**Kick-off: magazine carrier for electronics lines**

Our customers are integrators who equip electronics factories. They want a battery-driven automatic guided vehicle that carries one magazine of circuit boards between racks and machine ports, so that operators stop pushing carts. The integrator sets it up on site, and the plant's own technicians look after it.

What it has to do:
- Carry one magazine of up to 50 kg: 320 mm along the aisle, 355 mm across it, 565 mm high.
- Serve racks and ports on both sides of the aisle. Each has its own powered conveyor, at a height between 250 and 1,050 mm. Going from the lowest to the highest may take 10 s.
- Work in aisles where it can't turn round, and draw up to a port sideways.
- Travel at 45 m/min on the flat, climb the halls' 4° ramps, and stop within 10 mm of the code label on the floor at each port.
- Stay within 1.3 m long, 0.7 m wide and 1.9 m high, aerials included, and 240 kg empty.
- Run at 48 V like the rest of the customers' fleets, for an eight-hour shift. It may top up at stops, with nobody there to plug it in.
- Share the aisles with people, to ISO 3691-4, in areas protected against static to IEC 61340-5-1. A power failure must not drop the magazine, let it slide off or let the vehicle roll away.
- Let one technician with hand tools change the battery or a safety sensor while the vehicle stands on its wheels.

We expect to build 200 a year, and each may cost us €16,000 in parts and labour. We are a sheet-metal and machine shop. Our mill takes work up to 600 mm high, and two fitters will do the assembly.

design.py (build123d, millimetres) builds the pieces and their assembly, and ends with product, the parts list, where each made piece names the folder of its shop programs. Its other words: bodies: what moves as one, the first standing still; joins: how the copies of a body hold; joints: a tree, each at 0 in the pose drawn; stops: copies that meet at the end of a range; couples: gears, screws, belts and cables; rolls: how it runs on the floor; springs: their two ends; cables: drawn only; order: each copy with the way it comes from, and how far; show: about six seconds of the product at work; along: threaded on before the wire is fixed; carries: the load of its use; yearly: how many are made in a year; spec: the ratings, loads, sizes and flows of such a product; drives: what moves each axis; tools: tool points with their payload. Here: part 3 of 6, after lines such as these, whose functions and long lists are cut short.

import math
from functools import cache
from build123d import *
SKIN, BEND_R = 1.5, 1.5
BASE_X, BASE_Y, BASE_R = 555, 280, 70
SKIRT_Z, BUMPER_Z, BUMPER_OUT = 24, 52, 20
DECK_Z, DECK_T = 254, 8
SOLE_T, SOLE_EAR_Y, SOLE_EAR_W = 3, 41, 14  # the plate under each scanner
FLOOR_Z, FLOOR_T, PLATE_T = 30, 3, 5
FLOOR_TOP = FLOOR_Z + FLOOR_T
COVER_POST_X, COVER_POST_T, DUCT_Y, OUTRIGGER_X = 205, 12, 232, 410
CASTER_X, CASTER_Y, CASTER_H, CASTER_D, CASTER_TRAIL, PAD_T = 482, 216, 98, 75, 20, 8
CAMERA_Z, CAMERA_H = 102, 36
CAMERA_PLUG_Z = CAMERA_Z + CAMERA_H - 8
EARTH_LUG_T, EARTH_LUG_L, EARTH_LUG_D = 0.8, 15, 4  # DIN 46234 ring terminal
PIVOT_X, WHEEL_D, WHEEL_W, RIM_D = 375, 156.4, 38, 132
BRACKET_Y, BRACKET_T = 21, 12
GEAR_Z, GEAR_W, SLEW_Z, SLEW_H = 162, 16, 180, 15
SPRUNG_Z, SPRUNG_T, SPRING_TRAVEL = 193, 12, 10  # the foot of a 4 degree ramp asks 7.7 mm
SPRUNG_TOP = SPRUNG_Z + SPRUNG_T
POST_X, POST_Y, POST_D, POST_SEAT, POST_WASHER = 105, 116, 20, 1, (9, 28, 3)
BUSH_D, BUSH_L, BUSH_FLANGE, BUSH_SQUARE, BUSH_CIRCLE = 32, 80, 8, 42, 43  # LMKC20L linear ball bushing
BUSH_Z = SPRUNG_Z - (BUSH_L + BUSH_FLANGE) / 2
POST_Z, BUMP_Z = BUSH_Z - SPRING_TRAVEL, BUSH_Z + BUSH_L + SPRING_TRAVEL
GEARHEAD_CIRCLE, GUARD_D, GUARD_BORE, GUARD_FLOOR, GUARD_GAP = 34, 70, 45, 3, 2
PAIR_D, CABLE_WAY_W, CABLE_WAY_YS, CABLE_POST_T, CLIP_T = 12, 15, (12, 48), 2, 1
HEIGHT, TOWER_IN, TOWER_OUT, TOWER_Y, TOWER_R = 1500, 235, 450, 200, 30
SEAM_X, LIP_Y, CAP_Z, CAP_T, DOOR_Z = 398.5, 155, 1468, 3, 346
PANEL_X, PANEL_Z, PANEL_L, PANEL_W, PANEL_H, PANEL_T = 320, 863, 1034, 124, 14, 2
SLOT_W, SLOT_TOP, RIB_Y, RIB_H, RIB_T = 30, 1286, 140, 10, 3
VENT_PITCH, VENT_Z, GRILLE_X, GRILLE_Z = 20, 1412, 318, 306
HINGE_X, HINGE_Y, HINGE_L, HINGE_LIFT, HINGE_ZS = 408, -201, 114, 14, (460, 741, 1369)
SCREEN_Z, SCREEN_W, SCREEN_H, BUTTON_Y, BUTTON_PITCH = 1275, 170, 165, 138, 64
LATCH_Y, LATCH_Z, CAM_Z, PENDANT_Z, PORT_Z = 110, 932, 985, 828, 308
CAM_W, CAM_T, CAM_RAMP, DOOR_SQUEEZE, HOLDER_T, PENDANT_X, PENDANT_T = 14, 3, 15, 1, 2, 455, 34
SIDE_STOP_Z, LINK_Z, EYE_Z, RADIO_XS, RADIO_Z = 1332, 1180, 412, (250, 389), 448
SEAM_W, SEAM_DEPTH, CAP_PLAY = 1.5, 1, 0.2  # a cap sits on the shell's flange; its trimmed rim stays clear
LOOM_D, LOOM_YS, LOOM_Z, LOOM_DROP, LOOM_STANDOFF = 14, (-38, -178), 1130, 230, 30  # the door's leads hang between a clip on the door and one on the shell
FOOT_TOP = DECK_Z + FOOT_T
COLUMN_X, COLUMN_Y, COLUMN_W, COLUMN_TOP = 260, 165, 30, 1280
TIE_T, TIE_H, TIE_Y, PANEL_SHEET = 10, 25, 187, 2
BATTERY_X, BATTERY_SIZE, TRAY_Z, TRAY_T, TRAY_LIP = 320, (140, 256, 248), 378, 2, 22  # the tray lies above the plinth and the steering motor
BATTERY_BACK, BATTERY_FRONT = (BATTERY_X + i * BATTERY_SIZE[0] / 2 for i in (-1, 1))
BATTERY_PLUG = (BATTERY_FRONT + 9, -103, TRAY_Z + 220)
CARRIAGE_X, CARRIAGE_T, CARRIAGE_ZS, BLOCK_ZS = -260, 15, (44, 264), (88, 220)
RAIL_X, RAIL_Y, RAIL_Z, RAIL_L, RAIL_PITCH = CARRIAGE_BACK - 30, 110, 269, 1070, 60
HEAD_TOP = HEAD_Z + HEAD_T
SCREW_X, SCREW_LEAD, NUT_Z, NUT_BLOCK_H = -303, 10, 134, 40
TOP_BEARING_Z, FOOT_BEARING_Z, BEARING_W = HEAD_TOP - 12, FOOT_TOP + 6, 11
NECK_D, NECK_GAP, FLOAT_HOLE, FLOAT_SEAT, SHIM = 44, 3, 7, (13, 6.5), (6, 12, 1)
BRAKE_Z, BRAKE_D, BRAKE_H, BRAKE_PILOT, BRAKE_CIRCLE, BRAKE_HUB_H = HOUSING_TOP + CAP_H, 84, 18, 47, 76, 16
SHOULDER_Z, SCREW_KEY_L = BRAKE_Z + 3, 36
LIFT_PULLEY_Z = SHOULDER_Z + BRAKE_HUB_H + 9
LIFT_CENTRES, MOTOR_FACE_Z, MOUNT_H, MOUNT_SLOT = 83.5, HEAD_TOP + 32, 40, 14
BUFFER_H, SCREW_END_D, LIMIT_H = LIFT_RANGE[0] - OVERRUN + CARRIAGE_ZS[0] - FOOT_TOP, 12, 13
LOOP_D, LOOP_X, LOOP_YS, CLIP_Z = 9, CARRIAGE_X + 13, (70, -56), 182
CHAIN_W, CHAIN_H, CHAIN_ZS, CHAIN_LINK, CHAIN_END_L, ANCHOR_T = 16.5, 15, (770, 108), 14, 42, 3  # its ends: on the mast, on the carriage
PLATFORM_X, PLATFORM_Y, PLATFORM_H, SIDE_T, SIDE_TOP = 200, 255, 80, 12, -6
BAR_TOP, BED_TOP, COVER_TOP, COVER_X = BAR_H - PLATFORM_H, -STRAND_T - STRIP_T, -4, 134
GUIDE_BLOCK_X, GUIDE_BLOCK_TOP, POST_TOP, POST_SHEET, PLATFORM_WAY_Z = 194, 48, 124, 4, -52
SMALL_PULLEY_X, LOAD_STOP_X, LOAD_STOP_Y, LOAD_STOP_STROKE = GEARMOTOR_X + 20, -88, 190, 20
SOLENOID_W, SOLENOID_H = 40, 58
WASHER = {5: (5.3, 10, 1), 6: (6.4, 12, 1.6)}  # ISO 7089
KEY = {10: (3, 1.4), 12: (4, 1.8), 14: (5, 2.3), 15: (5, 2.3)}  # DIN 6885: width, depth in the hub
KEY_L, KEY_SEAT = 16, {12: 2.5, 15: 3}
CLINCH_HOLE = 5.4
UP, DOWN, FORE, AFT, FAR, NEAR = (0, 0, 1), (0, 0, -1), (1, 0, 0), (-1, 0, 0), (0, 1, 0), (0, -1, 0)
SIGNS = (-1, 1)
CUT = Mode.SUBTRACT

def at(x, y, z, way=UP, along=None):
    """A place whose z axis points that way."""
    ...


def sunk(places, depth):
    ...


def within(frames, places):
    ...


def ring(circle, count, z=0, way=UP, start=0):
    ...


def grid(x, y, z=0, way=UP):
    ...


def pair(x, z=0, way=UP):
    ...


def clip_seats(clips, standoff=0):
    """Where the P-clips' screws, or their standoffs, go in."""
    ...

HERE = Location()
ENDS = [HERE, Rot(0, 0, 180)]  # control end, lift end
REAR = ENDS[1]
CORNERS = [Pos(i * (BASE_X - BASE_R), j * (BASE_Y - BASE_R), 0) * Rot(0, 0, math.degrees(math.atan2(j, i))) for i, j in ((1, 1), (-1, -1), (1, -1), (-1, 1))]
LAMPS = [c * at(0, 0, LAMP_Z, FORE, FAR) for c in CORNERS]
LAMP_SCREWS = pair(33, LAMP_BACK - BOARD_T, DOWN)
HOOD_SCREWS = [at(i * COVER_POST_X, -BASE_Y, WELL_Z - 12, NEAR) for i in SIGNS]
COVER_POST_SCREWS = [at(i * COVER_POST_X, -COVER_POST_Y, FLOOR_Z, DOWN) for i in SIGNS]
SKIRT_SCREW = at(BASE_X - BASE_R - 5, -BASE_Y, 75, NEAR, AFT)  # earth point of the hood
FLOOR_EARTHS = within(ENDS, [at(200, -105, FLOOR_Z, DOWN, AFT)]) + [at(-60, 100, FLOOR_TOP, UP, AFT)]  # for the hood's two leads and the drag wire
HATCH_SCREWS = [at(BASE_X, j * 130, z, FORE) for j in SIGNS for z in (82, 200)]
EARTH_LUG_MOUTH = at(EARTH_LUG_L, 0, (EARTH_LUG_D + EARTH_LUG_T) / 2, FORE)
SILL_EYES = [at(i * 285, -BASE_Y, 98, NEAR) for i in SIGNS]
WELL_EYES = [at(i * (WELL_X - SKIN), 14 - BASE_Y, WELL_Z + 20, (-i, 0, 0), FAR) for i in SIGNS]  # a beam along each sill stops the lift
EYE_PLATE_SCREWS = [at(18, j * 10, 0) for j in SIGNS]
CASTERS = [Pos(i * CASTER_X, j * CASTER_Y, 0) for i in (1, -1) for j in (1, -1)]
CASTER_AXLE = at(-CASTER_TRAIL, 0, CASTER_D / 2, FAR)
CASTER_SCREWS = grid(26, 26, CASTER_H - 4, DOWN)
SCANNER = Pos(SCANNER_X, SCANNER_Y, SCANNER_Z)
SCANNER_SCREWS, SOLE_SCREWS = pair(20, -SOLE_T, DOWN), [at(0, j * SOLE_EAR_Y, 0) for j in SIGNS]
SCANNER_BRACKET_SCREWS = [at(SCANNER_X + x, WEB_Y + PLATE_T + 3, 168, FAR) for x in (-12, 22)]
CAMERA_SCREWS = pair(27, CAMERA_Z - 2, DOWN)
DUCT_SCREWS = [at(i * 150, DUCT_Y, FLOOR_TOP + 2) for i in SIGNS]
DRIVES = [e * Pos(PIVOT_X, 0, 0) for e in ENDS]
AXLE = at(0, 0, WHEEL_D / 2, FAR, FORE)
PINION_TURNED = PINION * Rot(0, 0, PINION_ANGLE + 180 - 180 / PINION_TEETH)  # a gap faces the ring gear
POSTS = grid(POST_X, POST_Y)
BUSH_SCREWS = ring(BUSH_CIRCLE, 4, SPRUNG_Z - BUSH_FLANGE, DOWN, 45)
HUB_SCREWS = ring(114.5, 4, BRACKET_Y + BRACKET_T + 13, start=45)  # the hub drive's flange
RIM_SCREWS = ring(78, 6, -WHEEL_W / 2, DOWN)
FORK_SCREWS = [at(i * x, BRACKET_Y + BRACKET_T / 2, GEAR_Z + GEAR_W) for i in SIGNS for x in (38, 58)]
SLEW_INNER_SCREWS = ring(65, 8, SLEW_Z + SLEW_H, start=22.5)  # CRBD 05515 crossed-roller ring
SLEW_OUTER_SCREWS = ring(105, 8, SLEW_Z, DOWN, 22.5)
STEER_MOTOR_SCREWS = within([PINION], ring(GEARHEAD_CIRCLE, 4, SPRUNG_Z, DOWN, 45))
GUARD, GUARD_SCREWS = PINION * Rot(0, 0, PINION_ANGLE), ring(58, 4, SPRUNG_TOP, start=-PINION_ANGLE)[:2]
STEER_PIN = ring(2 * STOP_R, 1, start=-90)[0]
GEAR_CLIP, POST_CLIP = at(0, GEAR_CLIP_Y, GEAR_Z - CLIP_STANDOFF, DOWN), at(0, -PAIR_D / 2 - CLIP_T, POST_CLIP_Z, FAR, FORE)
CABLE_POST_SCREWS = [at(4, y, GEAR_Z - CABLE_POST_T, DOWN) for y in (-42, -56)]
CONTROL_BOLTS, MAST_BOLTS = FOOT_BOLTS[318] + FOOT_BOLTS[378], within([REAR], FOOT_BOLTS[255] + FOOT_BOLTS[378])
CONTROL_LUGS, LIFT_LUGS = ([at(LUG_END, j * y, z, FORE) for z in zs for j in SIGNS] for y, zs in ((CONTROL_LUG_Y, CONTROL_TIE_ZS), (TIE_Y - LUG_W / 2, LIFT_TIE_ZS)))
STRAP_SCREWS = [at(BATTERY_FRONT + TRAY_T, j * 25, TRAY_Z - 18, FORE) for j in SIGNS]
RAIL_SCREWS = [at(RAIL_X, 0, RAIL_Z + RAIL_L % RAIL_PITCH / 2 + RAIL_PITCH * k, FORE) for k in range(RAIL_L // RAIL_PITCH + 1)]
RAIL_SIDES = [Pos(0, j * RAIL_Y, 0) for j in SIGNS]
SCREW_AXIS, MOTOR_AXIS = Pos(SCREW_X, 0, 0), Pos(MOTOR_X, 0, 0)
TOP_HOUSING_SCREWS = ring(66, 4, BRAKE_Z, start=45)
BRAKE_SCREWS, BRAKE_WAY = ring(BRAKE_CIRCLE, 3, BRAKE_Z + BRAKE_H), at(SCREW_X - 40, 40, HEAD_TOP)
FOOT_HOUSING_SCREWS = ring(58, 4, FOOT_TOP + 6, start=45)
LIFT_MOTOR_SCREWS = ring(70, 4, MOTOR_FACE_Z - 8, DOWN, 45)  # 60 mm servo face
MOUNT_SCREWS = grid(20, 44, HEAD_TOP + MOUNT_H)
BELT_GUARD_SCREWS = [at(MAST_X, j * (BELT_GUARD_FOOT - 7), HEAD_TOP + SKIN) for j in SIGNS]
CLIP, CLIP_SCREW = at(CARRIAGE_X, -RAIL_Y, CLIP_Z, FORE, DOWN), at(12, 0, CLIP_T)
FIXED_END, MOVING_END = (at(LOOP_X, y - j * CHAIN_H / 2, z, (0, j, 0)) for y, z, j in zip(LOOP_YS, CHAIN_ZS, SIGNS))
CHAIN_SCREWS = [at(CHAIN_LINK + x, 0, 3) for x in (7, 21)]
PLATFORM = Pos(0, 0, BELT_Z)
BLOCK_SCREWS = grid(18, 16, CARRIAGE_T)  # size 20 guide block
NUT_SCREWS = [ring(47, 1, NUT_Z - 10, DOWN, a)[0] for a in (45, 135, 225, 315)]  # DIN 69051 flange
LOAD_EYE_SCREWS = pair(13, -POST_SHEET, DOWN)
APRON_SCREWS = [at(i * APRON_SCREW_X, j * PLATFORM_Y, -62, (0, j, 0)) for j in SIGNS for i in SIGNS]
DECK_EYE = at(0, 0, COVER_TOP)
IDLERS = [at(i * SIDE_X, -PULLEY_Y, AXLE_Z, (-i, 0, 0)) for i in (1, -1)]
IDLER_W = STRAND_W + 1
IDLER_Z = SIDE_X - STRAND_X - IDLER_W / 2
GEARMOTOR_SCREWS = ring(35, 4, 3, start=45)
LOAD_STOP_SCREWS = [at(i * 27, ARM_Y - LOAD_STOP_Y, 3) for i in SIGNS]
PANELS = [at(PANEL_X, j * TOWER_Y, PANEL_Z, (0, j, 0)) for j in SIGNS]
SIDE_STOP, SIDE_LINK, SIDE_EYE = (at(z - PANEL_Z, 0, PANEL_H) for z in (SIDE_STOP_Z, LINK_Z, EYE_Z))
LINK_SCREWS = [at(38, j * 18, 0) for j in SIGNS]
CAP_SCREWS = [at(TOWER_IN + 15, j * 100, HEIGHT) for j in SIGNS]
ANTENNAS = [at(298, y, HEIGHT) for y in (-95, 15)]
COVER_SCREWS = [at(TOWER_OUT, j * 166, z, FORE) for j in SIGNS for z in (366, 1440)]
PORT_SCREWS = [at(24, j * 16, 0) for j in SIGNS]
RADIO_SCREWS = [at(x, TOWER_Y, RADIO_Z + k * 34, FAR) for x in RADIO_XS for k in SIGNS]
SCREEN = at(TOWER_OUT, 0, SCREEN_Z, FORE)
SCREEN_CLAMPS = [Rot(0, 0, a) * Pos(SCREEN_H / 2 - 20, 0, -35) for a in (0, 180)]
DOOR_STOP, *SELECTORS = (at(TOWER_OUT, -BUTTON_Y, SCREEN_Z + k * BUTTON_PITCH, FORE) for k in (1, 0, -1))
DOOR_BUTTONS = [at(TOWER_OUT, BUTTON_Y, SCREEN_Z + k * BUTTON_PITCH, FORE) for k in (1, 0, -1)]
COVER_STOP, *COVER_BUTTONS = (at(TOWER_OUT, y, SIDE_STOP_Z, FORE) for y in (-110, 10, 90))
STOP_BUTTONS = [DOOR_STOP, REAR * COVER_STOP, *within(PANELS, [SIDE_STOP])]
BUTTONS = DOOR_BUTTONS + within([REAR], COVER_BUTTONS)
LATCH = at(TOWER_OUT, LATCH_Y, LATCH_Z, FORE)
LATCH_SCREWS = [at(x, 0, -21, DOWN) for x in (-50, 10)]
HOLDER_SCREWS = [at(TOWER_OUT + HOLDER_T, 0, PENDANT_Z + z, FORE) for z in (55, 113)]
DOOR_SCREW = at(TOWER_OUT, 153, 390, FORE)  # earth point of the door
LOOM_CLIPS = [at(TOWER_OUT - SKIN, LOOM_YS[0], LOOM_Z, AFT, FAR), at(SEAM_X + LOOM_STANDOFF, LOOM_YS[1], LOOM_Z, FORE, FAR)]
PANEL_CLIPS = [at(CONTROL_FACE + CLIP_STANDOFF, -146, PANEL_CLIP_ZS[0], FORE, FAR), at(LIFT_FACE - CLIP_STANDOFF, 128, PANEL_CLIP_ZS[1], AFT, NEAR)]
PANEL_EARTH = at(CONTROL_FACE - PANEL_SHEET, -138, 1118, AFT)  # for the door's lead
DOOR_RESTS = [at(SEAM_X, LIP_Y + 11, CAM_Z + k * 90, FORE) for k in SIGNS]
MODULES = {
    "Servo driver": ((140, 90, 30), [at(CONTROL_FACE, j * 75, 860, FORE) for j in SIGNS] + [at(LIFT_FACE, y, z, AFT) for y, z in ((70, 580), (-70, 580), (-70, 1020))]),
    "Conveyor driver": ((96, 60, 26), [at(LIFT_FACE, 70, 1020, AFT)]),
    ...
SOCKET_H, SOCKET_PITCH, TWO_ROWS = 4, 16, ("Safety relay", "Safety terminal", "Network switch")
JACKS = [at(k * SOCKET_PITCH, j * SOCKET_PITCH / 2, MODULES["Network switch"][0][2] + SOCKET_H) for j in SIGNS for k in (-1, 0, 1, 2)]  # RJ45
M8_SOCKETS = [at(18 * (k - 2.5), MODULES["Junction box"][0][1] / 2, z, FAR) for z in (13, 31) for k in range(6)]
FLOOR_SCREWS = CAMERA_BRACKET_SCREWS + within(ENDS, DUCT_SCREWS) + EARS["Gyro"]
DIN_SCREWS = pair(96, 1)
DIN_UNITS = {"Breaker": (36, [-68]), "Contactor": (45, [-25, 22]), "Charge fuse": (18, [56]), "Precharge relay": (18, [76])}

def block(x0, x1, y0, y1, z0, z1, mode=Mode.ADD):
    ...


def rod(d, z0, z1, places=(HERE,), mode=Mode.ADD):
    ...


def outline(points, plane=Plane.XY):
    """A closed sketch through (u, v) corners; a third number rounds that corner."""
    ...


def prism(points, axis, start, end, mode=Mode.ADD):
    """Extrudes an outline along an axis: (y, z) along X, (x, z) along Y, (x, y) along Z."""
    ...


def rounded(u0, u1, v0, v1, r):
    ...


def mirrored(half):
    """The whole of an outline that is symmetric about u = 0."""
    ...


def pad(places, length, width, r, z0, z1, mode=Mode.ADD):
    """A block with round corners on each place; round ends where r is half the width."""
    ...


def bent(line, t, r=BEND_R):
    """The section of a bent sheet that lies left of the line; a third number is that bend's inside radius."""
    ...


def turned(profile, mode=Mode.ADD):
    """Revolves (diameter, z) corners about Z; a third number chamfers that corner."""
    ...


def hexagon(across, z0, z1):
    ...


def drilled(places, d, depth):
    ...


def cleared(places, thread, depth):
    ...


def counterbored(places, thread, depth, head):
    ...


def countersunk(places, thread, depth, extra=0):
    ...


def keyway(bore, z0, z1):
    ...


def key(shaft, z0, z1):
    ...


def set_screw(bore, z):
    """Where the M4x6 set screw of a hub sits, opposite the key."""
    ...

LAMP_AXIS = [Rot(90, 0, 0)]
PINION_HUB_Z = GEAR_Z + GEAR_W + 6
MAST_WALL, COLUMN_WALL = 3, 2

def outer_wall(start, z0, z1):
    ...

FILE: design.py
def make_door():
    with BuildPart() as part:
        outer_wall(SEAM_X + SEAM_W, DOOR_Z, CAP_Z - 1)
        for z in HINGE_ZS:
            block(SEAM_X, HINGE_X + 7.5, -TOWER_Y, -TOWER_Y + SKIN, z - HINGE_L / 2 - HINGE_LIFT, z + HINGE_L / 2 + 1, CUT)
        pad([SCREEN], SCREEN_H - 13, SCREEN_W - 13, 2, -SKIN, 0, CUT)
        pad([LATCH], 141, 23, 3, -SKIN, 0, CUT)
        drilled([DOOR_STOP, *SELECTORS, *DOOR_BUTTONS], 22.3, SKIN)  # IEC 60947 22 mm holes
        drilled(sunk(HOLDER_SCREWS, HOLDER_T), CLINCH_HOLE, SKIN)
        cleared([DOOR_SCREW], 4, SKIN)
    return part.part


def make_rear_cover():
    with BuildPart() as part:
        outer_wall(SEAM_X + SEAM_W, DOOR_Z, CAP_Z - 1)
        drilled([COVER_STOP, *COVER_BUTTONS], 22.3, SKIN)  # IEC 60947 22 mm holes
        cleared(COVER_SCREWS, 4, SKIN)
    return part.part


def cap_body(inset, start=TOWER_IN):
    """The top of a tower, set in from its outside."""
    r = TOWER_R - inset
    with BuildPart() as part:
        block(start, TOWER_OUT - inset, inset - TOWER_Y, TOWER_Y - inset, CAP_Z + CAP_PLAY, HEIGHT - inset)
        fillet([e for e in part.edges() if e.center().Z > CAP_Z + 1 and e.center().X > start + 1], r)
    return part.part


def make_lift_cap():
    side, top, r = TOWER_Y + SEAM_DEPTH, HEIGHT + SEAM_DEPTH, TOWER_R - SEAM_DEPTH
    with BuildPart() as part:
        add(cap_body(0))
        add(cap_body(CAP_T), mode=CUT)
        prism(bent([(side, CAP_Z), (side, top, r), (-side, top, r), (-side, CAP_Z)], 2 * SEAM_DEPTH), "X", SEAM_X, SEAM_X + SEAM_W, CUT)  # the tower's seam runs on over its top
        cleared(CAP_SCREWS, 4, CAP_T)
    return part.part


def make_control_cap():
    with BuildPart() as part:
        add(make_lift_cap())
        drilled(ANTENNAS, 8.4, CAP_T)
    return part.part


PANEL_LINE = [(PANEL_W / 2, PANEL_T), (PANEL_W / 2 - 5, PANEL_T), (PANEL_W / 2 - 5 - PANEL_H + PANEL_T, PANEL_H), (0, PANEL_H)]


def round_ended(section):
    """Runs a half section (y, z) round a side panel's centre line."""
    half = (PANEL_L - PANEL_W) / 2
    with BuildPart() as part:
        prism(section, "X", 0, half)
        revolve(outline(section, Plane.YZ.offset(half)), Axis((half, 0, 0), DOWN), 90)
        mirror(about=Plane.XZ)
        mirror(about=Plane.YZ)
    return part.part


def make_lift_side_panel():
    with BuildPart() as part:
        add(round_ended(bent(PANEL_LINE, PANEL_T, 3)))
    return part.part


def make_control_side_panel():
    with BuildPart() as part:
        add(make_lift_side_panel())
        drilled([SIDE_STOP], 22.3, PANEL_T)
        drilled([SIDE_EYE], 12.3, PANEL_T)
        pad([SIDE_LINK], 24, 56, 5, -PANEL_T, 0, CUT)
        cleared(within([SIDE_LINK], LINK_SCREWS), 4, PANEL_T)
    return part.part


BACKING_D, BACKING_WALL = 50, 4


def make_button_backing():
    with BuildPart() as part:  # takes a blow on the stop button to the steel shell
        rod(BACKING_D, -PANEL_H, -PANEL_T)
        rod(BACKING_D - 2 * BACKING_WALL, -PANEL_H, -PANEL_T, mode=CUT)
    return part.part


def make_pendant_holder():
    lip = PENDANT_X + PENDANT_T + HOLDER_T + 1
    with BuildPart() as part:
        prism(bent([(TOWER_OUT, PENDANT_Z + 120), (TOWER_OUT, PENDANT_Z), (lip, PENDANT_Z), (lip, PENDANT_Z + 12)], HOLDER_T, HOLDER_T), "Y", -22, 22)
        cleared(HOLDER_SCREWS, 4, HOLDER_T)
    return part.part


def make_latch_cam():
    heel, ramp = LIP_Y - LATCH_Y + 7, math.radians(CAM_RAMP)
    with BuildPart() as part:  # its bent tip draws the door onto the rubber rests
        rod(22, 0, CAM_T)
        prism(bent([(0, 0), (heel, 0), (heel + 14 * math.cos(ramp), 14 * math.sin(ramp))], CAM_T, CAM_T), "Y", -CAM_W / 2, CAM_W / 2)
        block(-4.1, 4.1, -4.1, 4.1, 0, CAM_T, CUT)  # the latch's 8 mm square
    return part.part


# ---- Standard parts
HEAD = {"ISO4762": {3: 5.5, 4: 7, 5: 8.5, 6: 10, 8: 13}, "ISO7380": {3: 5.7, 4: 7.6, 5: 9.5}, "TAPPING": {2.9: 5.5}}
BEARINGS = {"6202": (15, 21.4, 35, 11), "7202": (15, 21.4, 35, 11), "6802": (15, 17.9, 24, 5), "6800": (10, 12.9, 19, 5)}


@cache
def make_screw(name):
    kind, size = name.split()
    d, length = map(float, size.lstrip("M").split("x"))
    head = HEAD.get(kind, {}).get(d)
    top, profile = {
        "ISO4762": lambda: (d, [(d, 0), (head, 0), (head, d, 0.1 * d)]),
        "ISO7380": lambda: (0.55 * d, [(d, 0), (head, 0), (head, 0.08 * d), (0.8 * head, 0.33 * d), (0.45 * head, 0.55 * d)]),
        "TAPPING": lambda: (0.83 * d, [(d, 0), (head, 0), (head, 0.83 * d, 0.3 * d)]),
        "ISO10642": lambda: (0, [(d, -0.62 * d), (2.24 * d, 0)]),
        "ISO4026": lambda: (0, [(d, 0)]),
    }[kind]()
    with BuildPart() as part:
        turned([(0, -length), (d, -length, 0.1 * d), *profile, (0, top)])
        with BuildSketch(Plane.XY.offset(top)):
            RegularPolygon((0.4 if kind == "ISO4762" else 0.28) * d, 6, major_radius=False)
        extrude(amount=-0.45 * d, mode=CUT)
    return part.part


@cache
def make_ring(bore, outside, width, z=0):
    with BuildPart() as part:
        rod(outside, z, z + width)
        rod(bore, z, z + width, mode=CUT)
    return part.part


def make_inner_ring(name):
    bore, race, _, width = BEARINGS[name]
    with BuildPart() as part:
        add(make_ring(bore, race, width))
        add(make_ring(race - 1, race, width / 2, width / 4), mode=CUT)  # the raceway
    return part.part


def make_outer_ring(name):
    _, race, outside, width = BEARINGS[name]
    with BuildPart() as part:
        add(make_ring(race + 0.1, outside, width))
        add(make_ring(race - 0.9, outside, width / 2 - 0.1, width / 4 + 0.05))  # the row of balls
    return part.part


@cache
def make_dowel(d, length):
    with BuildPart() as part:
        turned([(0, 0), (d, 0, 0.1 * d), (d, length, 0.1 * d), (0, length)])
    return part.part


@cache
def make_nut(d, across, height):
    with BuildPart() as part:
        hexagon(across, 0, height)
        rod(d, 0, height, mode=CUT)
    return part.part


def make_clinch_nut():
    with BuildPart() as part:
        turned([(4, -0.9), (CLINCH_HOLE, -0.9), (CLINCH_HOLE, 0), (7.9, 0), (7.9, 2), (4, 2)])
    return part.part


def make_e_clip():
    with BuildPart() as part:
        add(make_ring(8, 16, 1))
        prism([(0, -3.2), (9, -3.4), (9, 3.4), (0, 3.2)], "Z", 0, 1, CUT)
    return part.part


def make_key(shaft, length):
    width = KEY[shaft][0]
    with BuildPart() as part:
        pad([HERE], length, width, width / 2, 0, width)
    return part.part


def make_standoff(length):
    with BuildPart() as part:
        hexagon(7, -length, 0)
        rod(4, -length - 6, -length)
        drilled([HERE], 4, min(10, length - 3))
    return part.part


def make_weld_stud():
    with BuildPart() as part:
        turned([(0, 0), (4, 0), (4, 8, 0.4), (0, 8)])
    return part.part


def make_earth_lug():
    with BuildPart() as part:
        add(make_ring(4.3, 8, EARTH_LUG_T))
        block(3, EARTH_LUG_L, -1.5, 1.5, 0, EARTH_LUG_T)
        rod(EARTH_LUG_D, -8, 0, [EARTH_LUG_MOUTH])
    return part.part


def make_door_rest():
    tip = TOWER_OUT - SKIN - SEAM_X + DOOR_SQUEEZE
    with BuildPart() as part:
        hexagon(7, 0, tip - 6)
        turned([(0, -6), (4, -6), (4, tip - 6), (8, tip - 6), (8, tip, 1), (0, tip)])
    return part.part


def make_gland():
    with BuildPart() as part:
        hexagon(19, 0, 3.5)
        turned([(0, -8), (16, -8), (16, 0), (15.2, 0), (15.2, 5.5), (21.2, 5.5), (21.2, 25, 3), (0, 25)])
        rod(LOOP_D, -8, 25, mode=CUT)
    return part.part


def make_cable_clip(d):
    axis = [at(0, 0, d / 2 + CLIP_T, FAR)]
    with BuildPart() as part:
        rod(d + 2 * CLIP_T, -6, 6, axis)
        block(0, 17, -6, 6, 0, CLIP_T)
        rod(d, -6, 6, axis, CUT)
        cleared([CLIP_SCREW], 4, CLIP_T)
    return part.part


def make_chain_end():
    with BuildPart() as part:
        prism(rounded(-CHAIN_W / 2, CHAIN_W / 2, 0, CHAIN_H, 1.5), "X", 0, CHAIN_END_L)
        block(CHAIN_LINK, CHAIN_END_L, -CHAIN_W, CHAIN_W, 3, CHAIN_H, CUT)
        block(0, CHAIN_LINK, -5, 5, 2.5, CHAIN_H - 2.5, CUT)
        countersunk(CHAIN_SCREWS, 4, 3)
    return part.part


def make_tube_plug():
    with BuildPart() as part:
        pad([HERE], COLUMN_W, COLUMN_W, 3, 0, 3)
        pad([HERE], COLUMN_W - 2 * COLUMN_WALL, COLUMN_W - 2 * COLUMN_WALL, 1.5, -12, 0)
    return part.part


def make_buffer():
    with BuildPart() as part:
        turned([(0, -8), (6, -8), (6, 0), (20, 0), (20, BUFFER_H, 2), (0, BUFFER_H)])
    return part.part


# ---- Bought units: running gear
def make_caster_plate():
    with BuildPart() as part:
        pad([HERE], 70, 70, 8, CASTER_H - 4, CASTER_H)
        rod(46, CASTER_H - 12.5, CASTER_H - 4)
        rod(12.1, CASTER_H - 12.5, CASTER_H - 2, mode=CUT)
        cleared(CASTER_SCREWS, 8, 4)
    return part.part


def make_caster_fork():
    crown, axle = CASTER_H - 12.5, CASTER_D / 2
    with BuildPart() as part:
        rod(46, crown - 6, crown)
        rod(12, crown, CASTER_H - 2)
        for j in SIGNS:
            prism([(15, crown - 3), (-15, crown - 3), (-CASTER_TRAIL - 12, axle - 10, 8), (-CASTER_TRAIL + 10, axle - 10, 8)], "Y", j * 13, j * 16)
        rod(10, -18, 18, [CASTER_AXLE])
    return part.part


def make_caster_wheel():
    with BuildPart() as part:
        turned([(10.1, -12.9), (24, -12.9), (28, -7), (56, -7), (60, -12.5), (CASTER_D, -12.5, 3), (CASTER_D, 12.5, 3), (60, 12.5), (56, 7), (28, 7), (24, 12.9), (10.1, 12.9)])
    return part.part


def square_motor(side, z0, z1):
    """A servo's frame: square end bells, and corners relieved between them."""
    pad([HERE], side, side, side / 10, z0, z1)
    pad(grid(side / 2, side / 2), side / 3, side / 3, side / 12, z0 + 8, z1 - 8, CUT)


HUB_END = 168


def make_hub_drive():
    face = BRACKET_Y + BRACKET_T
    with BuildPart() as part:
        square_motor(60, face + 13, HUB_END)
        turned([(40.1, BRACKET_Y - 1), (96, BRACKET_Y - 1, 1), (96, face), (130, face), (130, face + 13, 1), (0, face + 13), (0, face), (40.1, face)])
        cleared(HUB_SCREWS, 6, 13)
        rod(14, 0, 12, [at(i * 10, -30, 132, NEAR) for i in SIGNS])
    return part.part


def make_hub():
    with BuildPart() as part:
        turned([(0, -17), (60, -17, 1), (60, 2), (94, 2), (94, BRACKET_Y - 1), (40, BRACKET_Y - 1), (40, BRACKET_Y + BRACKET_T), (0, BRACKET_Y + BRACKET_T)])
        drilled(sunk(RIM_SCREWS, WHEEL_W / 2 + 2), 5, 13)
    return part.part


def make_tread():
    with BuildPart() as part:
        revolve(outline([(RIM_D / 2 + 0.05, -WHEEL_W / 2), (WHEEL_D / 2, -WHEEL_W / 2, 4), (WHEEL_D / 2, WHEEL_W / 2, 4), (RIM_D / 2 + 0.05, WHEEL_W / 2)], Plane.XZ), Axis.Z)
    return part.part


def make_bush():
    with BuildPart() as part:
        pad([HERE], BUSH_SQUARE, BUSH_SQUARE, 6, SPRUNG_Z - BUSH_FLANGE, SPRUNG_Z)
        turned([(0, BUSH_Z), (BUSH_D, BUSH_Z, 0.5), (BUSH_D, BUSH_Z + BUSH_L, 0.5), (0, BUSH_Z + BUSH_L)])
        rod(POST_D + 0.05, BUSH_Z, BUSH_Z + BUSH_L, mode=CUT)
        cleared(BUSH_SCREWS, 5, BUSH_FLANGE)
        drilled(BUSH_SCREWS, 9, 5)
    return part.part


def make_slew_inner():
    with BuildPart() as part:
        top = SLEW_Z + SLEW_H
        turned([(55, SLEW_Z, 0.5), (82, SLEW_Z), (82, SLEW_Z + 4), (88, SLEW_Z + 7.5), (82, top - 4), (82, top), (55, top, 0.5)])
        cleared(SLEW_INNER_SCREWS, 5, SLEW_H)
        drilled(SLEW_INNER_SCREWS, 9.2, 5.5)
    return part.part

def make_slew_outer():
    with BuildPart() as part:
        top = SLEW_Z + SLEW_H
        turned([(82.1, SLEW_Z), (120, SLEW_Z, 0.5), (120, top, 0.5), (82.1, top), (82.1, top - 4), (88.1, SLEW_Z + 7.5), (82.1, SLEW_Z + 4)])
        cleared(SLEW_OUTER_SCREWS, 5, SLEW_H)
        drilled(SLEW_OUTER_SCREWS, 9.2, 5.5)
    return part.part


STEER_MOTOR_TOP = SPRUNG_TOP + 155


def make_steering_motor():
    with BuildPart() as part:
        square_motor(40, SPRUNG_TOP + 65, STEER_MOTOR_TOP)
        rod(42, SPRUNG_TOP, SPRUNG_TOP + 53)
        pad([HERE], 42, 42, 4, SPRUNG_TOP + 53, SPRUNG_TOP + 65)
        rod(26, SPRUNG_TOP - 3, SPRUNG_TOP)
        block(-10, 10, 20, 23, STEER_MOTOR_TOP - 22, STEER_MOTOR_TOP - 8)
        rod(10.05, SPRUNG_TOP - 3, SPRUNG_TOP + 25, mode=CUT)
        drilled(ring(GEARHEAD_CIRCLE, 4, SPRUNG_TOP, DOWN, 45), 4, 11)
    return part.part


def make_keyed_shaft(d, z0, z1, key_z0, key_z1):
    with BuildPart() as part:
        turned([(0, z0), (d, z0, 0.5), (d, z1, 0.5), (0, z1)])
        key(d, key_z0, key_z1)
    return part.part


def make_lift_motor():
    with BuildPart() as part:
        square_motor(60, MOTOR_FACE_Z - 150, MOTOR_FACE_Z)
        pad(grid(30, 30), 20, 20, 5, MOTOR_FACE_Z - 150, MOTOR_FACE_Z - 8, CUT)
        rod(50, MOTOR_FACE_Z, MOTOR_FACE_Z + 3)
        block(-12, 12, -22, 22, MOTOR_FACE_Z - 158, MOTOR_FACE_Z - 150)
        rod(14.05, MOTOR_FACE_Z - 40, MOTOR_FACE_Z + 3, mode=CUT)
        cleared(LIFT_MOTOR_SCREWS, 5, 8)
    return part.part


def make_gearmotor():
    with BuildPart() as part:
        turned([(0, -125), (42, -125, 2), (42, -54), (38, -54), (38, -51), (42, -51), (42, 0), (22, 0), (22, 2), (12.05, 2), (12.05, -25), (0, -25)])
        drilled(sunk(GEARMOTOR_SCREWS, 3), 4, 10)
    return part.part


def make_rail():
    with BuildPart() as part:
        prism([(v, u) for u, v in mirrored([(10, 0), (10, 7), (8, 9), (8, 11), (10, 13), (10, 17.5)])], "Z", RAIL_Z, RAIL_Z + RAIL_L)
        heads = [Pos(17.5 - RAIL_X, 0, 0) * p for p in RAIL_SCREWS]
        drilled(heads, 6, 17.5)
        drilled(heads, 9.5, 8.5)
    return part.part


def make_guide_carriage():
    with BuildPart() as part:
        block(-25, 25, -22, 22, -25.4, 0)
        block(-38.5, 38.5, -21, 21, -25.4, -1)
        prism([(u, v - 30) for u, v in mirrored([(10.03, 0), (10.03, 7), (8.03, 9), (8.03, 11), (10.03, 13), (10.03, 17.53)])], "X", -39, 39, CUT)
        drilled(sunk(BLOCK_SCREWS, CARRIAGE_T), 5, 6)
    return part.part


LOCKNUT_Z = TOP_BEARING_Z + 2 * BEARING_W + 8
SCREW_KEY = at(SCREW_END_D / 2 - KEY_SEAT[SCREW_END_D], 0, SHOULDER_Z + 3 + SCREW_KEY_L / 2, FORE)


def make_ball_screw():
    low, high, end = FOOT_BEARING_Z + BEARING_W, TOP_BEARING_Z, LIFT_PULLEY_Z + 18
    with BuildPart() as part:
        turned([(0, FOOT_BEARING_Z - 2), (15, FOOT_BEARING_Z - 2, 1), (15, low), (20, low), (20, high), (15, high), (15, SHOULDER_Z), (SCREW_END_D, SHOULDER_Z), (SCREW_END_D, end, 0.5), (0, end)])
        pad([SCREW_KEY], SCREW_KEY_L, KEY[SCREW_END_D][0], 2, 0, 5, CUT)
    return part.part


def make_screw_brake():
    top = BRAKE_Z + BRAKE_H
    with BuildPart() as part:  # holds the screw itself: 5 N m against the 1.1 N m of the full load, with or without the belt
        turned([(BRAKE_PILOT, BRAKE_Z, 0.5), (BRAKE_D, BRAKE_Z), (BRAKE_D, top, 0.5), (25.1, top), (25.1, SHOULDER_Z), (BRAKE_PILOT, SHOULDER_Z)])
        cleared(BRAKE_SCREWS, 4, BRAKE_H)
    return part.part


def make_brake_hub():
    with BuildPart() as part:
        turned([(SCREW_END_D, SHOULDER_Z, 0.3), (25, SHOULDER_Z), (25, SHOULDER_Z + BRAKE_HUB_H, 0.5), (SCREW_END_D, SHOULDER_Z + BRAKE_HUB_H)])
        keyway(SCREW_END_D, SHOULDER_Z, SHOULDER_Z + BRAKE_HUB_H)
    return part.part


def make_ball_nut():
    with BuildPart() as part:
        rod(58, NUT_Z - 10, NUT_Z)
        block(-22, 22, -30, 30, NUT_Z - 10, NUT_Z, Mode.INTERSECT)
        turned([(0, NUT_Z), (36, NUT_Z), (36, NUT_Z + 50, 1), (0, NUT_Z + 50)])
        rod(20.05, NUT_Z - 10, NUT_Z + 50, mode=CUT)
        cleared(NUT_SCREWS, 6, 10)
    return part.part


def make_locknut():
    with BuildPart() as part:
        add(make_ring(15, 25, 5))
        pad(ring(25, 4), 4, 4, 0.5, 0, 5, CUT)
    return part.part


@cache
def make_pulley(teeth, tip, width, bore, flange=0):
    rim = 1 if flange else 0
    with BuildPart() as part:
        with BuildSketch():
            Circle(tip / 2)
            with PolarLocations(tip / 2 - 0.3, teeth):
                Circle(1.3, mode=CUT)
        extrude(amount=width)
        rod(bore + 12, -8 - rim, 0)
        if flange:
            rod(flange, -1, 0)
            rod(flange, width, width + 1)
        rod(bore, -9, width + 1, mode=CUT)
        keyway(bore, -9, width + 1)
        drilled([set_screw(bore, -4.5)], 4, 8)
    return part.part


@cache
def make_belt(centres, d0, d1, thickness, width):
    """Round a wheel at the origin and one on +X."""
    lean = math.asin((d0 - d1) / 2 / centres)
    with BuildPart() as part:
        for grow, mode in ((thickness, Mode.ADD), (0, CUT)):
            r0, r1 = d0 / 2 + grow, d1 / 2 + grow
            a, b = ([(x + r * math.sin(lean), j * r * math.cos(lean)) for j in SIGNS] for x, r in ((0, r0), (centres, r1)))
            with BuildSketch():
                with BuildLine():
                    ThreePointArc(a[0], (-r0, 0), a[1])
                    Line(a[1], b[1])
                    ThreePointArc(b[1], (centres + r1, 0), b[0])
                    Line(b[0], a[0])
                make_face()
            extrude(amount=width, dir=UP, mode=mode)
    return part.part


def make_solenoid():
    with BuildPart() as part:
        block(-33, 33, -24, SOLENOID_W / 2, 0, 3)
        pad([HERE], SOLENOID_W, SOLENOID_W, 3, 0, SOLENOID_H)
        rod(16.2, 6, 12 + LOAD_STOP_STROKE, mode=CUT)
        rod(10.1, 6, SOLENOID_H, mode=CUT)
        cleared(LOAD_STOP_SCREWS, 4, 3)
    return part.part


def make_stop_pin():
    with BuildPart() as part:
        turned([(0, 6), (16, 6), (16, 12), (10, 12), (10, COVER_TOP - BAR_TOP, 1), (0, COVER_TOP - BAR_TOP)])
    return part.part


# ---- Bought units: electrics and fittings
@cache
def make_module(name):
    length, width, height = MODULES[name][0]
    strip = 7 + SOCKET_PITCH // 2 * (name in TWO_ROWS)
    with BuildPart() as part:
        pad([HERE], length + 24, min(width, 40), 4, 0, 2)
        pad([HERE], length, width, 3, 0, height)
        if name == "Junction box":
            rod(8, 0, 6, M8_SOCKETS)
        else:
            block(-length / 2 + 6, length / 2 - 6, -strip, strip, height, height + SOCKET_H)
        if name == "Network switch":
            pad(JACKS, 11.9, 8.5, 0.5, -12, 0, CUT)
        for y in (j * v for j in SIGNS for v in range(strip + 7, int(width / 2) - 4, 8)):
            block(-length / 2, length / 2, y - 2, y + 2, height - 6, height, CUT)
        cleared(pair(length / 2 + 6, 2), 4, 2)
    return part.part


def make_din_rail():
    with BuildPart() as part:  # EN 60715, 35 x 7.5
        prism(mirrored([(13.5, 0), (13.5, 6.5), (17.5, 6.5), (17.5, 7.5), (12.5, 7.5), (12.5, 1)]), "X", -105, 105)
        cleared(DIN_SCREWS, 4, 1)
    return part.part


DIN_FACE = 52


def make_din_unit(name):
    half = DIN_UNITS[name][0] / 2
    with BuildPart() as part:
        prism(mirrored([(17.55, 7.5), (17.55, 6.5), (17, 6.5), (17.55, 4), (42, 4), (42, DIN_FACE), (22, DIN_FACE), (22, 68)]), "X", -half, half)
        block(-half / 2, half / 2, -6, 6, 68, 72)
    return part.part


def make_battery():
    side, height = BATTERY_SIZE[1] / 2, BATTERY_SIZE[2]
    (x, y, z), grip = BATTERY_PLUG, BATTERY_FRONT + 46
    with BuildPart() as part:  # with its handle and its plug
        block(BATTERY_BACK, BATTERY_FRONT, -side, side, TRAY_Z, TRAY_Z + height)
        fillet(part.edges(), 4)
        prism(bent([(BATTERY_FRONT, -65), (grip, -65), (grip, 65), (BATTERY_FRONT, 65)], 8, 8), "Z", TRAY_Z + height / 2, TRAY_Z + height / 2 + 20)
        block(BATTERY_FRONT, x + 8, y - 18, y + 18, z - 48, z)
    return part.part


def make_scanner():
    with BuildPart() as part:
        pad([HERE], 68, 68, 8, 0, 64)
        rod(14, 0, 8, [at(-34, 0, 25, AFT)])
        drilled(sunk(SCANNER_SCREWS, 3), 4, 10)
    return part.part


def make_scanner_head(d, height):
    with BuildPart() as part:
        turned([(0, 64), (d, 64), (d, 64 + height, 3), (0, 64 + height)])
    return part.part


def make_camera():
    with BuildPart() as part:
        pad([HERE], 76, 66, 6, CAMERA_Z, CAMERA_Z + CAMERA_H)
        turned([(0, CAMERA_Z - 18), (36, CAMERA_Z - 18, 2), (36, CAMERA_Z), (0, CAMERA_Z)])
        rod(13, 0, 10, [at(38, 0, CAMERA_PLUG_Z, FORE)])
        drilled(sunk(CAMERA_SCREWS, 2), 4, 10)
    return part.part


def make_duct():
    with BuildPart() as part:
        block(-190, 190, DUCT_Y - 25, DUCT_Y + 25, FLOOR_TOP, FLOOR_TOP + 40)
        block(-190, 190, DUCT_Y - 23, DUCT_Y + 23, FLOOR_TOP + 2, FLOOR_TOP + 40, CUT)
        cleared(DUCT_SCREWS, 4, 2)
    return part.part


def make_bumper():
    low, out = SKIRT_Z - 2, BUMPER_OUT
    with BuildPart() as part:
        with BuildLine() as path:
            FilletPolyline((0.3, -BASE_Y), (BASE_X, -BASE_Y), (BASE_X, BASE_Y), (0.3, BASE_Y), radius=BASE_R)
        sweep(outline([(-BASE_Y, low), (-BASE_Y, BUMPER_Z), (-BASE_Y - out, BUMPER_Z, 13), (-BASE_Y - out, low, 13)], Plane.YZ.offset(0.3)), path.line)
    return part.part


@cache
def make_barrel(d, length, *front):
    """A threaded barrel behind the panel, and its front as (diameter, z) corners."""
    with BuildPart() as part:
        turned([(0, -length), (d, -length, 0.5), (d, 0), *front, (0, front[-1][1])])
    return part.part


def make_selector():
    with BuildPart() as part:
        add(make_barrel(22, 40, (29, 0), (29, 8, 1.5)))
        pad([HERE], 26, 8, 4, 8, 20)
    return part.part


def make_oval_eye():
    with BuildPart() as part:
        rod(12, -30, 0)
        with BuildSketch():
            Ellipse(9, 14)
        extrude(amount=2)
    return part.part


def make_corner_sensor():
    with BuildPart() as part:
        pad([HERE], 34, 18, 3, -3, 8)
        rod(2 * BASE_R, -10, 10, [Pos(0, 0, -BASE_R) * LAMP_AXIS[0]], CUT)
    return part.part


def make_block_sensor(x0, x1, width, height, screws, thread):
    with BuildPart() as part:
        pad([Pos((x0 + x1) / 2, 0, 0)], x1 - x0, width, 2, 0, height)
        cleared(screws, thread, height)
    return part.part


def make_load_eye():
    with BuildPart() as part:
        pad([HERE], 40, 20, 3, 0, 20)
        drilled(sunk(LOAD_EYE_SCREWS, POST_SHEET), 3, 8)
    return part.part


def make_apron_eye():
    with BuildPart() as part:
        pad([HERE], 29, 12, 2, 0, 1)
        pad([HERE], 26, 9, 1, -18, 0)
        for i in SIGNS:
            prism([(i * 13, -SKIN), (i * 13.5, -SKIN), (i * 13, -6)], "Y", -3, 3)
    return part.part


def make_optical_link():
    with BuildPart() as part:
        pad([Pos(15, 0, 0)], 62, 62, 4, -32, -PANEL_T)
        pad([HERE], 23.4, 55.4, 5, -PANEL_T, 1)
        drilled([Pos(0, -8, 1)], 12, 2)
        drilled(sunk(LINK_SCREWS, PANEL_T), 4, 9)
    return part.part


def make_service_socket():
    with BuildPart() as part:
        block(-14, 31, -22, 22, -18, -SKIN)
        pad([HERE], 21.4, 29.4, 2, -SKIN, 1)
        block(-6, 6, -8, 8, -12, 1, CUT)  # RJ45
        drilled(sunk(PORT_SCREWS, SKIN), 4, 9)
    return part.part


def make_charging_pad():
    with BuildPart() as part:
        pad([Pos(31, 0, 0)], 162, 180, 4, 0, 16)
        pad([Pos(31, 0, 0)], 146, 164, 2, 13, 16, CUT)
        drilled([p * Rot(180, 0, 0) for p in PORT_SCREWS], 4, 9)
    return part.part


def make_charging_face():
    with BuildPart() as part:
        pad([Pos(31, 0, 0)], 146, 164, 2, 13, 15)
    return part.part


RADIO_END = 418
RADIO_PLUGS = [at(RADIO_END, TOWER_Y + 48, RADIO_Z + k * 28, FORE) for k in SIGNS]


def make_port_radio():
    with BuildPart() as part:
        prism(rounded(RADIO_END - 78, RADIO_END, RADIO_Z - 46, RADIO_Z + 46, 5), "Y", TOWER_Y + 18, TOWER_Y + 70)
        block(RADIO_XS[0], RADIO_XS[1], TOWER_Y + PANEL_H + 1, TOWER_Y + 18, RADIO_Z - 15, RADIO_Z + 42)  # its bracket bridges the side panel above the distance sensor
        for x in RADIO_XS:
            block(x - 6.5, x + 6.5, TOWER_Y, TOWER_Y + 18, RADIO_Z - 42, RADIO_Z + 42)
        rod(18, 0, 14, RADIO_PLUGS)
        counterbored(sunk(RADIO_SCREWS, -70), 4, 70, 64)
    return part.part


def make_grommet(hole, wall):
    with BuildPart() as part:
        turned([(hole - 3, -wall - 1.5), (hole + 2, -wall - 1.5), (hole + 2, -wall), (hole, -wall), (hole, 0), (hole + 5, 0), (hole + 5, 2.5, 1), (hole - 3, 2.5)])
    return part.part


def make_speaker():
    with BuildPart() as part:
        turned([(0, 10), (66, 0), (76, 0), (76, 3), (66, 3), (36, 14), (36, 25), (0, 25)])
    return part.part


def make_screen():
    with BuildPart() as part:
        pad([HERE], SCREEN_H, SCREEN_W, 5, 0, 7)
        pad([HERE], SCREEN_H - 14, SCREEN_W - 14, 2, -35, 0)
        block(-58, 58, -62, 62, 5, 7, CUT)
        block(-45, 45, -7, 7, -35 - SOCKET_H, -35)
        drilled([p * Rot(180, 0, 0) for p in SCREEN_CLAMPS], 4, 9)
    return part.part


def make_screen_glass():
    with BuildPart() as part:
        block(-58, 58, -62, 62, 5, 6.5)
    return part.part


def make_screen_clamp():
    with BuildPart() as part:
        prism([(-7, 0), (-7, -3), (19, -3), (19, 35 - SKIN), (15, 35 - SKIN), (15, 0)], "Y", -20, 20)
        cleared([HERE], 4, 3)
    return part.part


CAM_AT = Pos(CAM_Z - LATCH_Z, 0, 0)
CAM_DEPTH = TOWER_OUT - SEAM_X + SKIN


def make_latch():
    with BuildPart() as part:
        pad([HERE], 155, 28, 8, 0, 4)
        pad([Pos(-8, 0, 0)], 112, 15, 5, 4, 7)
        rod(17, 4, 8, [CAM_AT])
        pad([HERE], 140, 22, 3, -18, 0)
        rod(20, 5 - CAM_DEPTH, 0, [CAM_AT])
        rod(12.1, -CAM_DEPTH, -8, [CAM_AT], CUT)
        rod(16.1, -14, -8, [CAM_AT], CUT)
        drilled(sunk(LATCH_SCREWS, 3), 4, 10)
    return part.part


def make_latch_spindle():
    with BuildPart() as part:
        turned([(0, 0), (12, 0), (12, 14 - CAM_DEPTH), (16, 14 - CAM_DEPTH), (16, 8 - CAM_DEPTH), (0, 8 - CAM_DEPTH)])
        block(-4, 4, -4, 4, 0, 2.8)
        drilled([Pos(0, 0, 2.8)], 5, 11)
    return part.part


def make_latch_clamp():
    with BuildPart() as part:
        prism(mirrored([(17, -21), (17, -SKIN), (14, -SKIN), (14, -18)]), "X", -60, 20)
        cleared(LATCH_SCREWS, 4, 3)
    return part.part


def make_hinge_pin():
    with BuildPart() as part:
        turned([(0, -HINGE_L / 2), (13, -HINGE_L / 2, 1), (13, 0), (6, 0), (6, HINGE_LIFT - 2, 1), (0, HINGE_LIFT - 2)])
        block(SEAM_X - HINGE_X, 0, 4, 12, 2 - HINGE_L / 2, -2)
    return part.part


def make_hinge_socket():
    inside = -TOWER_Y + SKIN - HINGE_Y
    with BuildPart() as part:
        turned([(6.2, 0), (13, 0), (13, HINGE_L / 2, 1), (0, HINGE_L / 2), (0, HINGE_LIFT), (6.2, HINGE_LIFT)])
        block(4, 12, inside, inside + 3, 2, HINGE_L / 2 - 2)
    return part.part


def make_pendant():
    with BuildPart() as part:
        block(PENDANT_X, PENDANT_X + PENDANT_T, -26, 26, PENDANT_Z + 100, PENDANT_Z + 152)
        fillet([e for e in part.edges() if e.center().Z > PENDANT_Z + 101], 7)
        rod(24, 0, 5, [at(PENDANT_X + PENDANT_T, 0, PENDANT_Z + 125, FORE)])
        pad([at(PENDANT_X + PENDANT_T / 2, j * 26, PENDANT_Z + 123, (0, j, 0)) for j in SIGNS], 40, 5, 2.5, 0, 1.5)  # ribs
    return part.part


def make_pendant_grip():
    with BuildPart() as part:
        block(PENDANT_X, PENDANT_X + PENDANT_T, -27, 27, PENDANT_Z + HOLDER_T, PENDANT_Z + 100)
        fillet([e for e in part.edges() if e.center().Z < PENDANT_Z + 99], 6)
        rod(13, 0, 1.5, [at(PENDANT_X + PENDANT_T, j * 10, PENDANT_Z + z, FORE) for j in SIGNS for z in (30, 54, 78)])
    return part.part


def make_magnet():
    with BuildPart() as part:
        rod(20, 0, PENDANT_X - TOWER_OUT - HOLDER_T)
    return part.part


def make_brush():
    with BuildPart() as part:
        block(-TOWER_IN - SKIN - 3, -TOWER_IN - SKIN, -7.5, 7.5, FOOT_TOP + 6, SLOT_TOP + 4)
    return part.part


# ---- Where the small parts sit
def behind(places, depth):
    """On the far face of a wall, pointing away from it."""
    return [p * Pos(0, 0, -depth) * Rot(180, 0, 0) for p in places]


def lifted(places):
    return within([PLATFORM], places)


KEYED = Rot(0, 0, 90)
LIFT_PULLEYS = [axis * KEYED * Pos(0, 0, LIFT_PULLEY_Z) for axis in (SCREW_AXIS, MOTOR_AXIS)]
HOME_SENSORS = sunk(within(DRIVES, [STEER_PIN]), -SPRUNG_TOP)
ROUND_EYES = within(ENDS, SILL_EYES) + lifted([DECK_EYE])
OVAL_EYES, WELL_HEADS = within(PANELS, [SIDE_EYE]), within(ENDS, WELL_EYES)
EARTH_SCREWS = within(ENDS, [SKIRT_SCREW]) + [DOOR_SCREW, *FLOOR_EARTHS, PANEL_EARTH]
EARTH_LUGS = behind(EARTH_SCREWS[:3], SKIN) + behind(FLOOR_EARTHS, FLOOR_T) + behind([PANEL_EARTH], PANEL_SHEET)  # each on a spot that is masked from the powder
PAIR_CLIPS = within(DRIVES, [GEAR_CLIP, POST_CLIP]) + PANEL_CLIPS
HOUSING_SEATS = within([SCREW_AXIS], FOOT_HOUSING_SCREWS + sunk(TOP_HOUSING_SCREWS, FLOAT_SEAT[1]))
HOUSING_SHIMS = within([SCREW_AXIS], sunk(FOOT_HOUSING_SCREWS, 6) + sunk(TOP_HOUSING_SCREWS, BRAKE_Z - HEAD_TOP))
SCANNERS = within(ENDS, [SCANNER])
LUGS = CONTROL_LUGS + within([REAR], LIFT_LUGS)
CHAIN_ENDS = [FIXED_END, PLATFORM * MOVING_END]
STANDOFFS, COVER_STANDOFF = within([REAR], sunk(COVER_SCREWS, SKIN)), TOWER_OUT - SKIN - SEAM_X
CLINCH_NUTS = (behind(CAP_SCREWS, CAP_T + SKIN) + behind(RADIO_SCREWS, SKIN) + within([REAR], behind(CAP_SCREWS, CAP_T + SKIN) + behind(COVER_SCREWS, CAM_DEPTH)) + behind(HOLDER_SCREWS, HOLDER_T + SKIN)
               + behind(DOOR_RESTS, SKIN) + behind(STRAP_SCREWS, 2 * TRAY_T) + behind(within([FIXED_END], CHAIN_SCREWS), 3 + SKIN) + lifted(behind(APRON_SCREWS, 2 * SKIN))
               + behind(clip_seats(LOOM_CLIPS[1:], LOOM_STANDOFF), SKIN) + behind(within(SCANNERS, SOLE_SCREWS), SOLE_T + 3)
               + behind(within(WELL_HEADS, EYE_PLATE_SCREWS), 2 * SKIN))
IDLER_SCREWS, MOTOR_SLOTS = lifted(behind(IDLERS, SIDE_T)), within([MOTOR_AXIS], MOUNT_SCREWS)
PANEL_NUTS = behind([DOOR_STOP, *SELECTORS, *DOOR_BUTTONS, STOP_BUTTONS[1], *BUTTONS[3:]], SKIN) + behind(STOP_BUTTONS[2:], PANEL_T)
IDLER_BEARINGS = lifted(within(IDLERS, [Pos(0, 0, IDLER_Z), Pos(0, 0, IDLER_Z + IDLER_W - 5)]))
TOP_BEARINGS = [SCREW_AXIS * Pos(0, 0, TOP_BEARING_Z + k * BEARING_W) for k in (0, 1)]
FOOT_BEARING = SCREW_AXIS * Pos(0, 0, FOOT_BEARING_Z)
SPEAKER = at(GRILLE_X, SKIN - TOWER_Y, GRILLE_Z, FAR)
CAP_PLACES = [c * Rot(0, 0, -45) for c in CORNERS]

# Every screw in metal goes in with medium thread locker.
SCREWS = {
    "Caster screw": ("ISO4762 M8x12", within(CASTERS, CASTER_SCREWS)),
    "Post screw": ("ISO10642 M8x20", sunk(within(DRIVES, POSTS), -DECK_Z)),
    "Post end screw": ("ISO4762 M8x16", behind(within(DRIVES, POSTS), POST_WASHER[2] - POST_Z)),
    "Bush screw": ("ISO4762 M5x12", within(DRIVES, within(POSTS, sunk(BUSH_SCREWS, 5)))),
    "Scanner screw": ("ISO4762 M4x10", within(SCANNERS, SCANNER_SCREWS)),
    "Sole screw": ("ISO4762 M4x10", within(SCANNERS, SOLE_SCREWS)),
    "Scanner bracket screw": ("ISO4762 M5x8", within(ENDS, SCANNER_BRACKET_SCREWS)),
    "Camera screw": ("ISO4762 M4x10", CAMERA_SCREWS),
    "Floor screw": ("ISO4762 M4x8", FLOOR_SCREWS),
    "Hood screw": ("ISO7380 M4x10", within(ENDS, HOOD_SCREWS)),
    "Eye plate screw": ("ISO7380 M4x8", within(WELL_HEADS, EYE_PLATE_SCREWS)),
    "Cover post screw": ("ISO4762 M4x12", within(ENDS, COVER_POST_SCREWS)),
    "Earth screw": ("ISO7380 M4x8", EARTH_SCREWS),
    "End cover screw": ("ISO7380 M4x8", within(ENDS, HATCH_SCREWS)),
    "Lamp screw": ("TAPPING 2.9x9.5", within(LAMPS, LAMP_SCREWS)),
    "Hub screw": ("ISO4762 M6x25", within(DRIVES, within([AXLE], HUB_SCREWS))),
    "Rim screw": ("ISO4762 M5x25", within(DRIVES, within([AXLE], sunk(RIM_SCREWS, 5)))),
    "Fork screw": ("ISO4762 M6x20", within(DRIVES, sunk(FORK_SCREWS, 6.5))),
    "Slew inner screw": ("ISO4762 M5x20", within(DRIVES, sunk(SLEW_INNER_SCREWS, 5.5))),
    "Slew outer screw": ("ISO4762 M5x18", within(DRIVES, sunk(SLEW_OUTER_SCREWS, 5.5))),
    "Cable post screw": ("ISO7380 M4x10", within(DRIVES, CABLE_POST_SCREWS)),
    "Pair clip screw": ("ISO4762 M4x6", within(PAIR_CLIPS, [CLIP_SCREW])),
    "Loom clip screw": ("ISO4762 M4x8", within(LOOM_CLIPS[1:], [CLIP_SCREW])),
    "Guard screw": ("ISO4762 M4x20", within(DRIVES, within([GUARD], GUARD_SCREWS))),
    "Steering motor screw": ("ISO4762 M4x20", within(DRIVES, STEER_MOTOR_SCREWS)),
    "Pinion set screw": ("ISO4026 M4x6", within(DRIVES, [PINION_TURNED * set_screw(10, PINION_HUB_Z)])),
    "Foot bolt": ("ISO4762 M8x18", CONTROL_BOLTS + MAST_BOLTS),
    "Rail screw": ("ISO4762 M5x16", within(RAIL_SIDES, sunk(RAIL_SCREWS, -9))),
    "Foot housing screw": ("ISO4762 M5x16", sunk(HOUSING_SEATS[:4], -WASHER[5][2])),
    "Top housing screw": ("ISO4762 M5x25", sunk(HOUSING_SEATS[4:], -WASHER[5][2])),
    "Brake screw": ("ISO4762 M4x25", within([SCREW_AXIS], BRAKE_SCREWS)),
    "Lift motor screw": ("ISO4762 M5x16", within([MOTOR_AXIS], LIFT_MOTOR_SCREWS)),
    "Mount screw": ("ISO4762 M6x50", sunk(MOTOR_SLOTS, -WASHER[6][2])),
    "Belt guard screw": ("ISO4762 M4x8", BELT_GUARD_SCREWS),
    "Lift set screw": ("ISO4026 M4x6", [p * set_screw(bore, -4.5) for p, bore in zip(LIFT_PULLEYS, (SCREW_END_D, 14))]),
